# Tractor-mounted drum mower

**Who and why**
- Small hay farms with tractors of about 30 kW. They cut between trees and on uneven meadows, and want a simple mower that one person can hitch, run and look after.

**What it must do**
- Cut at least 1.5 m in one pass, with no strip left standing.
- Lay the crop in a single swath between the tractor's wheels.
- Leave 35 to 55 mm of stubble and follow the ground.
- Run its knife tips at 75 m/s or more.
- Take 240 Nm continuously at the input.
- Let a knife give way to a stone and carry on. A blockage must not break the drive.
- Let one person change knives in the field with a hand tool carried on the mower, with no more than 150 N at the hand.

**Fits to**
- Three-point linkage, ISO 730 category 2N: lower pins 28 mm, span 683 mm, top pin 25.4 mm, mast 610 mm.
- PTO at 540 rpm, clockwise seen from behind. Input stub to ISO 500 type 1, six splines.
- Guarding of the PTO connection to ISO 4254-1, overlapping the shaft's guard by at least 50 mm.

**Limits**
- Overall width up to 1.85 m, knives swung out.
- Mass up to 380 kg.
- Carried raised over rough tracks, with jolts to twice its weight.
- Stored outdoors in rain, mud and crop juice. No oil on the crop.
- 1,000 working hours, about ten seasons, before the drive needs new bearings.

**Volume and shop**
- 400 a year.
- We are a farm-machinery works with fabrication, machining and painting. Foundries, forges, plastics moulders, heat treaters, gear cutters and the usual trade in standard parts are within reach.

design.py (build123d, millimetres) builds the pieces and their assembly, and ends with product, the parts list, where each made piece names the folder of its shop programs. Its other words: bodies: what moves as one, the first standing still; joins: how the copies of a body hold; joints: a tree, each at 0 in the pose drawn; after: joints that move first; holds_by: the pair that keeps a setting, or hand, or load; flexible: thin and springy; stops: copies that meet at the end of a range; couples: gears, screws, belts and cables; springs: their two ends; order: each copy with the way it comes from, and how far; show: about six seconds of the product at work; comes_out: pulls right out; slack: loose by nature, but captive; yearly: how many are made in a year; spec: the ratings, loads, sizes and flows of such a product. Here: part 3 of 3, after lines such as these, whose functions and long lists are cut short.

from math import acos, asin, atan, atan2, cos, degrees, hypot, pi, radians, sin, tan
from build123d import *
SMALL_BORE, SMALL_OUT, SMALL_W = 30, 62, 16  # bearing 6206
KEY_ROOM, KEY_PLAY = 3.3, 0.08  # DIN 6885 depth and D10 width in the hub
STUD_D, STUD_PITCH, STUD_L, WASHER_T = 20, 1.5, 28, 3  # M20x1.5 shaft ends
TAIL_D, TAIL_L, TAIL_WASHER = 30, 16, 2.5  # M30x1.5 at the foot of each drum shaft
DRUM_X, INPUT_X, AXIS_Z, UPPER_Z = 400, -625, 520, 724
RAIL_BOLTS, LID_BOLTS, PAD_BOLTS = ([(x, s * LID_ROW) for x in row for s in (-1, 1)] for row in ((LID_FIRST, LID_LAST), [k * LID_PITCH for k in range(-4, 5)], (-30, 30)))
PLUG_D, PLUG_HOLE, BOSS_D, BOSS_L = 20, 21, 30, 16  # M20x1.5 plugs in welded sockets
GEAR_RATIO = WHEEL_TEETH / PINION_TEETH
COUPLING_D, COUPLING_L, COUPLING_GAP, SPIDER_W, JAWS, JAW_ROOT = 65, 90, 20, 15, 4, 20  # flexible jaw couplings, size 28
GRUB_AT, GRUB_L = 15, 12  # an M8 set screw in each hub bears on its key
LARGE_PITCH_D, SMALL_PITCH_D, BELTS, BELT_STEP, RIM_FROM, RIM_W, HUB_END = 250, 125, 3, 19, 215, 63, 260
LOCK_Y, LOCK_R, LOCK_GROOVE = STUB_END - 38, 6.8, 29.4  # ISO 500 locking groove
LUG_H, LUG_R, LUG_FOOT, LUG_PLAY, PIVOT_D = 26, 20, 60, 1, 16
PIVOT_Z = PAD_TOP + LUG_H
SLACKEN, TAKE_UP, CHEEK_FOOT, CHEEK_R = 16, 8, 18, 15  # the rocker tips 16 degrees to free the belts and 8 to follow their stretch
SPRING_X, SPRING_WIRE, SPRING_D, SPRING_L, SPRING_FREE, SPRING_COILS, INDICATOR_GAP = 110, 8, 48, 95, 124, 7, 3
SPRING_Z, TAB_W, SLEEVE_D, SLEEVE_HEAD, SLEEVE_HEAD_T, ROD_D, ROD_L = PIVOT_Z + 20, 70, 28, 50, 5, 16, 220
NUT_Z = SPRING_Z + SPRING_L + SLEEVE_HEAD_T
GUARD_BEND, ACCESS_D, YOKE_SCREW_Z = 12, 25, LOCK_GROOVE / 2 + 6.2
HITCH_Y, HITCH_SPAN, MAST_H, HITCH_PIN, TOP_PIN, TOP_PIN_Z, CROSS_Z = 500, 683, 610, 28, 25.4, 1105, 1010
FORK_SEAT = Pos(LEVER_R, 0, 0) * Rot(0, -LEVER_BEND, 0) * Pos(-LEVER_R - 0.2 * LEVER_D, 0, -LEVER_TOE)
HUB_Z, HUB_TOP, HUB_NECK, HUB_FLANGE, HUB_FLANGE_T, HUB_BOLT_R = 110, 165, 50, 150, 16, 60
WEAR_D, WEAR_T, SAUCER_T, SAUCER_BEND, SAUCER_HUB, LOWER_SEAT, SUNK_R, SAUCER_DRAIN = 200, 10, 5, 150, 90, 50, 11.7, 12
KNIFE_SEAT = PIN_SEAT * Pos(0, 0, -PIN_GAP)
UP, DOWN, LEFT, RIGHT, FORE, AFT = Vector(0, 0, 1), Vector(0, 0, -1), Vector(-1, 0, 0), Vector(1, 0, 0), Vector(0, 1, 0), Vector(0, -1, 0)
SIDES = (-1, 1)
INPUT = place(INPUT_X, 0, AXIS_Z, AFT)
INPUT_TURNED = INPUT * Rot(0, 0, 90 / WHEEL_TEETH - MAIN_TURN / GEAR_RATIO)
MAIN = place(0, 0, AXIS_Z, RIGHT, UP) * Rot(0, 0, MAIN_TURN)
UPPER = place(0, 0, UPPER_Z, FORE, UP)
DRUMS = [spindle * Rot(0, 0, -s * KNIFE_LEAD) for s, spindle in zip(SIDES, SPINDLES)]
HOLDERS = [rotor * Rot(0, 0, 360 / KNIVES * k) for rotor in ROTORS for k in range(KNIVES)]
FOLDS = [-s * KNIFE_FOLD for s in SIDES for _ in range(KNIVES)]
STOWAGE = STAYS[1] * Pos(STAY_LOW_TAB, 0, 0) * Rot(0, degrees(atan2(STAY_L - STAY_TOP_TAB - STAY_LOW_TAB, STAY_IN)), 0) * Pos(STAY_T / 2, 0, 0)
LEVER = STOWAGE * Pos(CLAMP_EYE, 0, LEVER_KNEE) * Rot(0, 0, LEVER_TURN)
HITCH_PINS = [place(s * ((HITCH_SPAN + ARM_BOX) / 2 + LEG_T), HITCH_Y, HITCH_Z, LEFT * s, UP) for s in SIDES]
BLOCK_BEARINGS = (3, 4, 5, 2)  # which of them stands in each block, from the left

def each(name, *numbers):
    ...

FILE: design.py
def run(name, count, k=1):
    """The k-th set of count copies."""
    return each(name, *range((k - 1) * count + 1, k * count + 1))


def put(copies, way=None, travel=100, **more):
    step = {"put": [copies] if isinstance(copies, str) else copies, **more}
    return step if way is None else {**step, "from": way, "travel": travel}


def group(name, steps, way=None, travel=100, **more):
    return [{"group": name, "steps": steps}, put("@" + name, way, travel, **more)]


def bearing(size, n):
    return [f"{size} inner ring-{n}", f"{size} outer ring-{n}"]


def nut_on(n, way):
    return [put(f"Shaft washer-{n}", way, 32), put(f"Shaft nut-{n}", way, 32)]


def axis_of(location, way=UP):
    return (location * Pos(way)).position - location.position

def block_steps(n, way):
    return group(f"block {n}", [put(f"Bearing block-{n}"), put(bearing("Small", BLOCK_BEARINGS[n - 1]), RIGHT if n % 2 else LEFT, 30)], way, 320)


def wheel_steps(k, way):
    return [put(f"Wheel spacer-{k}", way, 300), put(f"Shim-{2 * k + 1}", way, 200), put(f"Small key-{2 * k + 1}", MAIN_KEYS, 60), put(f"Bevel wheel-{k + 1}", way, 200), put(f"Shim-{2 * k + 2}", way, 200)]


def hub_steps(n, key, way):
    return [put(f"Small key-{key}", MAIN_KEYS, 60), put(f"Coupling hub-{n}", way), put(f"Coupling screw-{n}", MAIN_KEYS, 30)]


def drum_steps(k):
    knives = range(3 * k - 2, 3 * k + 1)
    key_way = axis_of(DRUMS[k - 1], RIGHT)
    spindle = [put(f"Bearing tube-{k}"), put(bearing("Large", 2 * k - 1), UP, 50), put(f"Drum shaft-{k}", DOWN, 400), put(bearing("Large", 2 * k), DOWN, 200), put(f"Drum seal-{k}", DOWN, 200),
               put(f"Pinion shim-{k}", UP, 80), put(f"Small key-{6 + k}", path=[key_way * 5, UP * 80]), put(f"Bevel pinion-{k + 1}", UP, 80), *nut_on(4 + k, UP), put(f"O-ring-{k}", UP, 120), put(f"Large key-{k}", path=[key_way * 6, DOWN * 160])]
    shell = [put(f"Skirt-{k}"), put(run("Pin boss", 3, k), UP), put(f"Drum shell-{k}", UP), put(run("Drum rib", 2, k), UP, 300), put(f"Drum collar-{k}", UP), put(run("Balance weight", 2, k), UP, 350)]
    rotor = [put(f"Rotor disc-{k}"), put(f"Drum hub-{k}", UP), put(run("Hub lock washer", 6, k), DOWN, 40), put(run("Hub bolt", 6, k), DOWN, 40),
             *group(f"shell {k}", shell, UP), put(run("Skirt screw", 6, k), UP, 40), put(run("Skirt nut", 6, k), DOWN, 40)]
    for n in knives:
        way = axis_of(HOLDERS[n - 1] * KNIFE_SEAT)
        rotor += group(f"holder {n}", [put(f"Knife holder-{n}"), put(f"Knife pin-{n}", way, 30), put(f"Pin nut-{n}", -way, 30), put(f"Knife-{n}", way, 30)], -way)
    rotor += [put(run("Holder screw", 6, k), UP, 40), put(run("Holder nut", 6, k), DOWN, 40)]
    hub = [put(f"Saucer hub-{k}"), put(bearing("Saucer", 2 * k - 1), UP, 40), put(f"Saucer seal-{k}", UP, 30), put(f"Saucer spacer-{k}", DOWN), put(bearing("Saucer", 2 * k), DOWN, 60)]
    return [*group(f"spindle {k}", spindle, DOWN, 120), put(run("Tube bolt", 4, k), DOWN, 60), *group(f"rotor {k}", rotor, DOWN, 450), *group(f"saucer hub {k}", hub, DOWN, 120),
            put(f"Tail washer-{k}", DOWN, 32), put(f"Tail nut-{k}", DOWN, 32), put(f"Saucer-{k}", DOWN), put(f"Wear disc-{k}", DOWN), put(run("Saucer screw", 4, k), DOWN, 40)]


def end_body(k):
    return ([f"{name}-{k}" for name in ("Coupling hub", "Coupling screw", "Wheel spacer")] + [f"Bevel wheel-{k + 1}", f"Shaft washer-{k + 2}", f"Shaft nut-{k + 2}"]
            + each("Small inner ring", *BLOCK_BEARINGS[2 * k - 2:2 * k]) + [c for name in ("Small key", "Shim") for c in run(name, 2, k + 1)])


def drum_body(k):
    return ([f"{name}-{k}" for name in ("Drum shaft", "Drum hub", "Rotor disc", "Skirt", "Drum shell", "Drum collar", "Saucer spacer", "Large key", "Pinion shim", "Tail washer", "Tail nut")]
            + [f"Bevel pinion-{k + 1}", f"Small key-{6 + k}", f"Shaft washer-{4 + k}", f"Shaft nut-{4 + k}"]
            + [c for name in ("Large inner ring", "Saucer inner ring", "Drum rib", "Balance weight") for c in run(name, 2, k)] + [c for name in ("Knife holder", "Knife pin", "Pin nut", "Pin boss") for c in run(name, 3, k)]
            + [c for name in ("Hub bolt", "Hub lock washer", "Skirt screw", "Skirt nut", "Holder screw", "Holder nut") for c in run(name, 6, k)])


def made(material, finish, *names):
    return {name: {"folder": name.lower().replace(" ", "_"), "material": material, "finish": finish} for name in names}


def thread(male, d, pitch, length):
    return [{"male": male, "d": d, "pitch": pitch, "from": [0, 0, 0], "to": [0, 0, length]}]


RED, BLACK = "#d0101c paint", "#17181a paint"
BELT_RATIO = LARGE_PITCH_D / SMALL_PITCH_D
STEP_UP = BELT_RATIO * GEAR_RATIO ** 2  # 1920 rpm at the drums
NUT_OFF, NUT_HOME = (travel * 360 / 2 for travel in (80, -INDICATOR_GAP))  # degrees on the M16 rod
INTO_NOSE = lambda out: [FORE * out, RIGHT * 90, (RIGHT + UP) * 40, UP * 200]
COVER_WASHERS, TRAY_WASHERS, GUARD_WASHERS = (each("Lock washer", *numbers) for numbers in ((1, 2, 3), (4, 5, 6, 7), (8, 9, 10, 11)))
INPUT_KEYS, MAIN_KEYS = axis_of(INPUT_TURNED, RIGHT), axis_of(MAIN, RIGHT)
WELDS = ([("Beam-1", c) for c in ["Hood-1", "End plate-1", "Top frame-1", *run("Drum cap", 2), *run("Cap brace", 4), *run("Arm pad", 2), *run("Tray post", 3), "Tray stay-1", *run("Block pad", 4), "Housing pad-1", *each("Plug boss", 2, 3)]] + [("Top frame-1", "Hood-1"), ("Top frame-1", "End plate-1")]
         + [(f"Drum cap-{k}", c) for k in (1, 2) for c in run("Cap brace", 2, k)] + [(f"Draw arm-{k}", f"{name}-{k}") for k in (1, 2) for name in ("Arm pad", "Mast leg", "Hitch ear")]
         + [("Lid-1", "Plug boss-1"), ("Knife lever-1", "Lever fork-1")] + [*zip(run("Stay pad", 2), run("Lug", 2))] + [("Rocker base-1", c) for c in run("Pivot lug", 2)] + [("Lid-1", c) for c in run("Base boss", 4)]
         + [("Stay-2", c) for c in run("Lever clamp", 2)] + [("Rail-1", "Left bracket-1"), ("Rail-1", "Right bracket-1"), ("Cover face-1", "Cover band-1")]
         + [("Back plate-1", c) for c in ["Back band-1", *run("Cover post", 3)]] + [(c, other) for c in run("Rocker cheek", 2) for other in ("Rocker tube-1", "Spring tab-1")] + [("Rocker tube-1", c) for c in ("Guard ring-1", "Slot mask-1")]
         + [(f"Drum shell-{k}", c) for k in (1, 2) for c in [f"Skirt-{k}", f"Drum collar-{k}", *run("Drum rib", 2, k)]] + [(f"Skirt-{k}", c) for k in (1, 2) for c in [*run("Pin boss", 3, k), f"Balance weight-{2 * k - 1}"]]
         + [(f"Drum collar-{k}", f"Balance weight-{2 * k}") for k in (1, 2)])  # all MAG welds; those that hold oil run all round
PRESSED = ([*zip(["Pulley inner ring-1", *each("Small inner ring", 1, *BLOCK_BEARINGS)], ["Input shaft-1"] * 2 + ["Left shaft-1"] * 2 + ["Right shaft-1"] * 2), *zip(run("Large inner ring", 6), each("Drum shaft", 1, 1, 2, 2) + ["Upper shaft-1"] * 2)]
           + [*zip(run("Saucer outer ring", 4), each("Saucer hub", 1, 1, 2, 2))]
           + [(c, f"{name}-{n}") for n in range(1, 5) for c in run("Dowel", 2, n) for name in ("Block pad", "Bearing block")] + [(c, "Beam-1") for c in run("Dowel", 8)]
           + [("Input seal-1", "Input housing-1"), *zip(run("Drum seal", 2), run("Bearing tube", 2)), *zip(run("Saucer seal", 2), run("Saucer hub", 2)), *[(c, "Rail-1") for c in run("Rail plug", 2)]])
SEALED = [("Gasket-1", "Top frame-1"), ("Gasket-1", "Lid-1"), ("Input housing-1", "Housing pad-1"), *zip(run("Bearing block", 4), run("Block pad", 4))]

product = {
    "name": "Twin drum mower",
    "yearly": 400,
    "pieces": {
        **made("structural steel S355", RED, "Lug", "Pivot lug", "Stay", "Stay pad", "Hitch ear", "Draw arm", "Left bracket", "Right bracket", "Rocker base", "Rocker tube", "Rocker cheek", "Spring tab", "Rotor disc", "Guard ring", "Saucer",
               "Skirt", "Pin boss"),
        **made("mild steel S235", RED, "Beam", "Hood", "End plate", "Top frame", "Lid", "Mast leg", "Top sleeve", "Stay spacer", "Lever clamp", "Cap brace", "Rail", "Tray post", "Drum rib", "Drum shell",
               "Block pad", "Housing pad", "Arm pad", "Balance weight"),
        **made("steel DC01", RED, "Drum cap", "Drum collar"),
        **made("steel DC01", BLACK, "Cover face", "Cover band", "Back plate", "Back band", "PTO guard"),
        **made("mild steel S235", BLACK, "Cover post"),
        **made("mild steel S235", "zinc steel", "Indicator sleeve"),
        **made("alloy steel 42CrMo4", "zinc steel", "Knife lever", "Lever fork"),
        **made("steel C45", "zinc steel", "Hitch pin", "Pivot pin"),
        **made("steel C45", "steel", "Bearing block"),
        **made("mild steel S235", "steel", "Wheel spacer", "Pinion spacer", "Saucer spacer"),
        **made("alloy steel 42CrMo4", "steel", "Input shaft", "Left shaft", "Right shaft", "Middle shaft", "Drum shaft"),
        **made("alloy steel 42CrMo4", "blackened steel", "Upper shaft", "Knife", "Knife holder"),
        **made("case-hardening steel 16MnCr5", "steel", "Bevel wheel", "Bevel pinion"),
        **made("steel C45", RED, "Knife pin"),
        **made("ductile iron", RED, "Bearing tube", "Input housing", "Drum hub", "Saucer hub"),
        **made("cast iron", BLACK, "Large pulley", "Small pulley"),
        **made("wear steel 450 HB", RED, "Wear disc"),
        **made("spring steel", BLACK, "Spring"),
        **made("card", "card", "Gasket"),
        **made("mild steel S235", RED, "Base boss", "Slot mask", "Tray stay"),
        **{name: {"bought": size} for name, size in {"Shaft nut": "ISO10511 M20x1.5", "Shaft washer": "ISO7089 M20", "O-ring": "ORING 100x4", "Coupling screw": "ISO4026 M8x12"}.items()},
        **{name: {"bought": size, "finish": "zinc flake steel"} for name, size in {
            "Base bolt": "ISO4017 M12x35", "Base washer": "ISO7089 M12", "Rail bolt": "ISO4017 M8x25", "Tray bolt": "ISO4017 M8x16", "Cover bolt": "ISO4017 M8x16", "Guard bolt": "ISO4017 M8x12", "Tube bolt": "ISO4017 M12x55", "Hub bolt": "ISO4017 M12x25",
            "Housing screw": "ISO4762 M10x25", "Yoke screw": "ISO4762 M12x50", "Saucer screw": "ISO10642 M10x30", "Skirt nut": "ISO7040 M10", "Holder nut": "ISO7040 M10", "Pin nut": "ISO7040 M12", "Pad bolt": "ISO4017 M8x30",
            "Tension rod": "ROD M16x220", "Lock nut": "ISO4035 M16", "Adjusting nut": "ISO4032 M16"}.items()},
        **{name: {"bought": f"serrated lock washer NF E 25-511 Z M{d}", "material": "spring steel", "finish": "zinc flake steel"} for name, d in (("Lock washer", 8), ("Hub lock washer", 12))},
        **{name: {"bought": size, "finish": RED} for name, size in {
            "Lid bolt": "ISO4017 M8x16", "Cross bolt": "ISO4017 M16x110", "Stay bolt": "ISO4017 M16x50", "Stay nut": "ISO7040 M16", "Skirt screw": "ISO7380 M10x25", "Holder screw": "ISO7380 M10x30"}.items()},
        **{name: {"bought": size, "material": "steel", "finish": "steel"} for name, size in {
            "Small inner ring": "ball bearing 6206-2RS C3", "Small outer ring": "ball bearing 6206-2RS C3", "Large inner ring": "ball bearing 6208-2RS C3", "Large outer ring": "ball bearing 6208-2RS C3",
            "Pulley inner ring": "ball bearing 6306-2RS C3", "Pulley outer ring": "ball bearing 6306-2RS C3",
            "Saucer inner ring": "ball bearing 6207-2RS C3", "Saucer outer ring": "ball bearing 6207-2RS C3", "Dowel": "extractable dowel pin ISO 8735 10 m6 x 30",
            "Small key": "parallel key DIN 6885 A 8x7x28", "Large key": "parallel key DIN 6885 A 10x8x40", "Small pulley key": "parallel key DIN 6885 A 8x7x56", "Large pulley key": "parallel key DIN 6885 A 10x8x80",
            "Shim": "shim ring DIN 988 30x42x1", "Pinion shim": "shim ring 30x50x1", "Tail washer": "support ring DIN 988 S 30x42x2.5"}.items()},

        "Coupling hub": {"bought": "hub of a flexible jaw coupling, size 28, bore 30 H7 with keyway", "material": "steel", "finish": "steel",
                         "threads": [{"male": False, "d": 8, "pitch": 1.25, "from": [COUPLING_D / 2, 0, GRUB_AT], "to": [SMALL_BORE / 2 + KEY_ROOM, 0, GRUB_AT]}]},
        "Coupling spider": {"bought": "spider of a flexible jaw coupling, size 28, oil-proof, 98 Shore A, 160 Nm", "material": "TPU", "finish": "#7a3c9a plastic"},
        "Pulley washer": {"bought": "large washer ISO 7093 20", "material": "steel", "finish": "zinc steel"},
        "Clamp screw": {"bought": "wing screw DIN 316 M6x16", "material": "steel", "finish": "zinc steel", "threads": thread(True, 6, 1, -16)},

        "Top link bolt": {"bought": "hex bolt 1-8 UNC x 5 1/2 in, grade 8", "material": "steel", "finish": RED, "threads": [{"male": True, "d": TOP_PIN, "pitch": 3.175, "from": [0, 0, -82.5], "to": [0, 0, -139.7]}]},
        "Top link nut": {"bought": "lock nut 1-8 UNC", "material": "steel", "finish": RED, "threads": thread(False, TOP_PIN, 3.175, 21.8)},
        "Tail nut": {"bought": "self-locking shaft nut GUK M30x1.5", "material": "steel", "finish": "zinc steel", "threads": thread(False, TAIL_D, STUD_PITCH, 11)},
        "Plug boss": {"bought": "welding socket M20x1.5", "material": "mild steel S235", "finish": RED, "threads": thread(False, PLUG_D, 1.5, BOSS_L)},
        "Oil plug": {"bought": "screw plug DIN 908 M20x1.5 with sealing ring", "material": "steel", "finish": "zinc steel", "threads": thread(True, PLUG_D, 1.5, -14)},
        "Rail plug": {"bought": "ribbed plug for 21.3 x 3.6 tube", "material": "LDPE", "finish": "#d0101c plastic"},
        "Vent plug": {"bought": "breather and filler plug M20x1.5 with sealing ring", "material": "steel", "finish": "zinc steel", "threads": thread(True, PLUG_D, 1.5, -14)},
        **{name: {"bought": f"spring cotter clip, 4 mm wire, for a {d} mm pin", "material": "spring steel", "finish": "zinc steel", "flexible": True} for name, d in (("Hitch cotter", HITCH_PIN), ("Pivot cotter", PIVOT_D))},
        "Cable tie": {"bought": "cable tie 160 mm", "material": "PA6", "finish": "white plastic", "flexible": True},
        "Manual": {"bought": "A5 document wallet with the manual", "material": "PVC", "finish": "#c8c8d2 plastic", "grams": 90},
        "Circlip": {"bought": "circlip DIN 471 40x1.75", "material": "spring steel", "finish": "blackened steel", "flexible": True},
        "Input seal": {"bought": "lip seal DIN 3760 45x72x8", "material": "rubber FKM", "finish": "black rubber"},  # gear oil on one side, weather on the other
        "Drum seal": {"bought": "lip seal DIN 3760 50x80x8", "material": "rubber NBR", "finish": "black rubber"},
        "Saucer seal": {"bought": "lip seal DIN 3760 50x72x8", "material": "rubber NBR", "finish": "black rubber"},
        "V-belt": {"bought": "V-belt XPB 1900", "material": "rubber CR", "finish": "black rubber"},
        "PTO yoke": {"bought": "guarded PTO shaft 1 3/8 in Z6, 460 Nm, with overrunning clutch", "material": "steel", "finish": "blackened steel", "grams": 3500,
                     "threads": [{"male": False, "d": 12, "pitch": 1.75, "from": [-YOKE_SCREW_Z, 10, LOCK_Y], "to": [-YOKE_SCREW_Z, 30, LOCK_Y]}]},
        "PTO tube": {"bought": "guarded PTO shaft 1 3/8 in Z6, 460 Nm, with overrunning clutch", "material": "HDPE", "finish": "black plastic", "grams": 6500},
    },
    "bodies": {
        "frame": ["Beam-1"],
        "rocker": ["Rocker tube-1", "Slot mask-1", *run("Rocker cheek", 2), "Spring tab-1", "Guard ring-1", "PTO guard-1", *run("Guard bolt", 4), *GUARD_WASHERS, *run("Large outer ring", 2, 3), "PTO tube-1", "Pivot pin-1", "Pivot cotter-1"],  # the pin is free in cheeks and lugs alike
        "adjuster": ["Adjusting nut-1", "Indicator sleeve-1"],  # the sleeve rises with the nut but does not turn
        "lock nut": ["Lock nut-2"],
        "upper shaft": ["Upper shaft-1", *run("Large inner ring", 2, 3), "Circlip-1", "Large pulley key-1", "Large pulley-1", "Pulley washer-1", "Shaft nut-7", "PTO yoke-1", "Yoke screw-1"],
        "input shaft": ["Input shaft-1", "Small inner ring-1", "Pulley inner ring-1", "Small key-1", "Small pulley key-1", "Shim-1", "Bevel wheel-1", "Small pulley-1", *run("Shaft washer", 2), *run("Shaft nut", 2)],
        "left shaft": [*end_body(1), "Left shaft-1", "Small key-2", "Shim-2", "Bevel pinion-1", "Pinion spacer-1"],
        "right shaft": [*end_body(2), "Right shaft-1"],
        "middle shaft": ["Middle shaft-1", *each("Small key", 9, 10), *run("Coupling hub", 2, 2), *run("Coupling screw", 2, 2), *run("Coupling spider", 2)],
        **{f"drum {k}": drum_body(k) for k in (1, 2)},
        **{f"saucer {k}": [f"Saucer hub-{k}", f"Saucer-{k}", f"Wear disc-{k}", *run("Saucer screw", 4, k), *run("Saucer outer ring", 2, k), f"Saucer seal-{k}"] for k in (1, 2)},
        **{f"hitch pin {k}": [f"Hitch pin-{k}", f"Hitch cotter-{k}"] for k in (1, 2)},
        **{f"knife {n}": [f"Knife-{n}"] for n in range(1, 7)},
    },
    "joins": [*[[a, b, "weld"] for a, b in WELDS], *[[a, b, "press"] for a, b in PRESSED],
              *[[a, b, "glue"] for a, b in SEALED],  # liquid gasket between bolted faces
              ["Cable tie-1", "Knife lever-1", "tie"], ["Cable tie-1", "Manual-1", "tie"],  # the tie is a closed ring through the wallet's eye
              ["Circlip-1", "Upper shaft-1", "snap"], ["Pivot cotter-1", "Pivot pin-1", "snap"], *[[f"Hitch cotter-{k}", f"Hitch pin-{k}", "snap"] for k in (1, 2)]],
    "joints": [
        {"name": "lock", "type": "screw", "on": "frame", "moves": "lock nut", "at": [SPRING_X, 0, NUT_Z], "axis": UP, "pitch": 2, "range": [0, NUT_OFF], "comes_out": True},
        {"name": "adjust", "type": "screw", "on": "frame", "moves": "adjuster", "at": [SPRING_X, 0, NUT_Z], "axis": UP, "pitch": 2, "range": [NUT_HOME, NUT_OFF], "comes_out": True, "after": {"lock": NUT_OFF},
         "holds_by": ["Lock nut-2", "Adjusting nut-1"]},
        {"name": "tension", "type": "hinge", "on": "frame", "moves": "rocker", "at": [0, 0, PIVOT_Z], "axis": FORE, "range": [-SLACKEN, 0], "after": {"lock": NUT_OFF, "adjust": NUT_OFF},
         "holds_by": "load"},  # as the belts stretch it goes on by TAKE_UP
        {"name": "pto", "type": "hinge", "on": "rocker", "moves": "upper shaft", "at": UPPER.position, "axis": FORE},
        {"name": "input", "type": "hinge", "on": "frame", "moves": "input shaft", "at": INPUT.position, "axis": FORE},
        *[{"name": f"main {k}", "type": "hinge", "on": "frame", "moves": body, "at": [s * DRUM_X, 0, AXIS_Z], "axis": RIGHT} for k, s, body in zip((1, 2), SIDES, ("left shaft", "right shaft"))],
        {"name": "middle", "type": "hinge", "on": "frame", "moves": "middle shaft", "at": MAIN.position, "axis": RIGHT},
        *[{"name": f"drum {k}", "type": "hinge", "on": "frame", "moves": f"drum {k}", "at": [s * DRUM_X, 0, HUB_TOP], "axis": UP * s} for k, s in enumerate(SIDES, 1)],
        *[{"name": f"saucer {k}", "type": "hinge", "on": f"drum {k}", "moves": f"saucer {k}", "at": [s * DRUM_X, 0, LOWER_SEAT], "axis": UP * s} for k, s in enumerate(SIDES, 1)],
        *[{"name": f"hitch pin {k}", "type": "hinge", "on": "frame", "moves": f"hitch pin {k}", "at": pin.position, "axis": RIGHT, "slack": True} for k, pin in enumerate(HITCH_PINS, 1)],
        *[{"name": f"knife {n}", "type": "hinge", "on": f"drum {(n + 2) // 3}", "moves": f"knife {n}", "at": (h * KNIFE_SEAT).position, "axis": axis_of(h * KNIFE_SEAT), "holds_by": "load"} for n, h in enumerate(HOLDERS, 1)],
    ],
    "stops": [{"joint": "adjust", "at": NUT_HOME, "between": ["Indicator sleeve-1", "Spring tab-1"]}, {"joint": "tension", "at": -SLACKEN, "between": ["Rocker cheek-1", "Rocker base-1"]},
              {"joint": "tension", "at": 0, "between": ["Large pulley-1", "V-belt-2"]}],
    "couples": [
        {"follows": "input", "drive": "pto", "between": ["Small pulley-1", "Large pulley-1"], "belt": "V-belt-2"},
        {"follows": "main 1", "drive": "input", "ratio": GEAR_RATIO, "between": ["Bevel pinion-1", "Bevel wheel-1"]},
        {"follows": "middle", "drive": "main 1", "ratio": 1, "between": ["Coupling spider-1", "Coupling hub-1"]},
        {"follows": "main 2", "drive": "middle", "ratio": 1, "between": ["Coupling hub-2", "Coupling spider-2"]},
        *[{"follows": f"drum {k}", "drive": f"main {k}", "ratio": GEAR_RATIO, "between": [f"Bevel pinion-{k + 1}", f"Bevel wheel-{k + 1}"]} for k in (1, 2)],
    ],
    "springs": [{"copy": "Spring-1", "from": ["rocker", [SPRING_X, 0, SPRING_Z]], "to": ["adjuster", [SPRING_X, 0, SPRING_Z + SPRING_L]]}],  # 2.7 kN; for a change of belts it comes off with its nuts
    "spec": {
        "size": [1750, 1315, 1137], "grams": 341600,
        "loads": [{"joint": "pto", "newton_metres": 270}, {"on": "Top sleeve-1", "newtons": 5400, "way": FORE}, *[{"on": pin, "newtons": 3350, "way": UP} for pin in run("Hitch pin", 2)]],  # the hitch at twice the weight
        "work": [{"drive": "pto", "by": "motor", "out": "drum 1", "travel": 360 * STEP_UP, "newtons": 35000, "rated": 270000}],
    },
    "order": [
        put("Beam-1"), put(run("Block pad", 4), UP, 200), put("Housing pad-1", AFT), put(run("Arm pad", 2), FORE), put("Plug boss-2", DOWN), put("Plug boss-3", FORE), put("Hood-1", LEFT), put("End plate-1", RIGHT), put("Top frame-1", UP),
        put(run("Drum cap", 2), DOWN), put(run("Cap brace", 4), AFT), put([*run("Tray post", 3), "Tray stay-1"], AFT), put(run("Draw arm", 2), FORE), put(run("Hitch ear", 2), FORE), put(run("Mast leg", 2), FORE),
        *group("input", [put("Input housing-1"), put(bearing("Small", 1), FORE, 30), put("Input shaft-1", AFT, 220), put(bearing("Pulley", 1), AFT, 120), put("Shim-1", FORE), put("Small key-1", INPUT_KEYS, 60),
                         put("Small pulley key-1", path=[INPUT_KEYS * 5, AFT * 100]), put("Input seal-1", AFT)], AFT, 130),
        put(run("Housing screw", 4), AFT, 40), put("Bevel wheel-1", path=INTO_NOSE(65)), put("Shaft washer-1", path=INTO_NOSE(32)), put("Shaft nut-1", path=INTO_NOSE(32)),
        *group("left shaft", [put("Left shaft-1"), *block_steps(2, LEFT), *wheel_steps(1, LEFT), *block_steps(1, LEFT), put("Pinion spacer-1", LEFT, 130), put("Shim-2", LEFT), put("Small key-2", MAIN_KEYS, 60), put("Bevel pinion-1", LEFT), *nut_on(3, LEFT),
                              *hub_steps(1, 4, RIGHT)], path=[RIGHT * 20, (RIGHT + UP) * 8, UP * 200]),
        *group("middle shaft", [put("Middle shaft-1"), *hub_steps(3, 9, LEFT), *hub_steps(4, 10, RIGHT), put("Coupling spider-1", LEFT), put("Coupling spider-2", RIGHT)], path=[RIGHT * 20, UP * 200]),
        *group("right shaft", [put("Right shaft-1"), *block_steps(3, RIGHT), *wheel_steps(2, RIGHT), *block_steps(4, RIGHT), *nut_on(4, RIGHT), *hub_steps(2, 6, LEFT)], path=[RIGHT * 20, UP * 200]),
        put(run("Dowel", 8), DOWN, 50), *drum_steps(1), *drum_steps(2), put("Oil plug-1", DOWN, 30), put("Oil plug-2", FORE, 30),
        put("Gasket-1", UP), *group("lid", [put("Lid-1"), put("Plug boss-1", UP), put(run("Base boss", 4), DOWN)], UP), put([*run("Lid bolt", len(LID_BOLTS)), "Vent plug-1"], UP, 40),
        *[step for k in (1, 2) for step in group(f"stay foot {k}", [put(f"Stay pad-{k}"), put(f"Lug-{k}", UP)], UP)],
        *group("base", [put("Rocker base-1"), put(run("Pivot lug", 2), UP)], UP), put(run("Base washer", 4), UP, 40), put(run("Base bolt", 4), UP, 50), put(run("Pad bolt", 8), UP, 50),
        put("Tension rod-1", UP, 30), put("Lock nut-1", UP, 230),
        *group("rocker", [put("Rocker tube-1"), put("Rocker cheek-1", AFT, 170), put("Rocker cheek-2", FORE, 130), put("Spring tab-1", UP), put("Guard ring-1", FORE), put("Slot mask-1", AFT), put(bearing("Large", 5), AFT, 60), put("Upper shaft-1", FORE, 470),
                          put(bearing("Large", 6), FORE, 120), put("Circlip-1", FORE), put("PTO guard-1", FORE, 170), put(GUARD_WASHERS, FORE, 280), put(run("Guard bolt", 4), FORE, 280), put("Large pulley key-1", path=[UP * 6, AFT * 120])], UP, 280),
        put("Pivot pin-1", AFT, 160), put("Pivot cotter-1", LEFT, 40),
        *group("tray", [put("Back plate-1"), put(["Back band-1", *run("Cover post", 3)], AFT)], AFT, 120), put(TRAY_WASHERS, AFT, 120), put(run("Tray bolt", 4), AFT, 120),
        put(["Small pulley-1", "Large pulley-1"], AFT, 120), *nut_on(2, AFT), put("Pulley washer-1", AFT, 50), put("Shaft nut-7", AFT, 50),
        put(run("V-belt", 3), in_place="wound"),  # endless belts, laid in their grooves with the rocker tipped back
        *[put(c, UP, 180) for c in ("Spring-1", "Indicator sleeve-1", "Adjusting nut-1", "Lock nut-2")],
        *group("cover", [put("Cover face-1"), put("Cover band-1", FORE)], AFT), put(COVER_WASHERS, AFT, 40), put(run("Cover bolt", 3), AFT, 40),
        *group("rail", [put("Rail-1"), put(["Left bracket-1", "Right bracket-1"], UP)], UP, 300), put(run("Rail bolt", 4), UP, 40), put(run("Rail plug", 2), FORE, 30),
        put("Stay-1", AFT, 60), *group("stay", [put("Stay-2"), put(run("Lever clamp", 2), axis_of(STOWAGE, RIGHT))], AFT, 60), put("Stay spacer-1", FORE), put("Cross bolt-1", LEFT, 170),
        put("Stay bolt-1", RIGHT, 50), put("Stay bolt-2", LEFT, 50), put("Stay nut-1", LEFT, 30), put(each("Stay nut", 2, 3), RIGHT, 50),
        put("Top sleeve-1", UP), put("Top link bolt-1", LEFT, 170), put("Top link nut-1", RIGHT, 60), put("Hitch pin-1", LEFT, 130), put("Hitch pin-2", RIGHT, 130), put(run("Hitch cotter", 2), UP, 60),
        *group("lever", [put("Knife lever-1"), put("Lever fork-1", axis_of(LEVER * FORK_SEAT, LEFT))], -axis_of(LEVER), 400, turn={"at": LEVER.position, "axis": axis_of(LEVER), "angle": -45}),
        put(run("Clamp screw", 2), axis_of(STOWAGE, RIGHT), 30), put(["PTO yoke-1", "PTO tube-1"], FORE, 200), put("Yoke screw-1", axis_of(UPPER, AFT), 200),
        put("Manual-1", FORE, 60), put("Cable tie-1", in_place="tied"),
    ],
    "show": [
        {"move": {"pto": 90, **{f"knife {n}": -fold for n, fold in enumerate(FOLDS, 1)}, "saucer 1": -90 * STEP_UP, "saucer 2": -90 * STEP_UP}, "seconds": 2},
        {"move": {"pto": 540, "saucer 1": -540 * STEP_UP, "saucer 2": -540 * STEP_UP}, "seconds": 4, "steady": True},
    ],
}
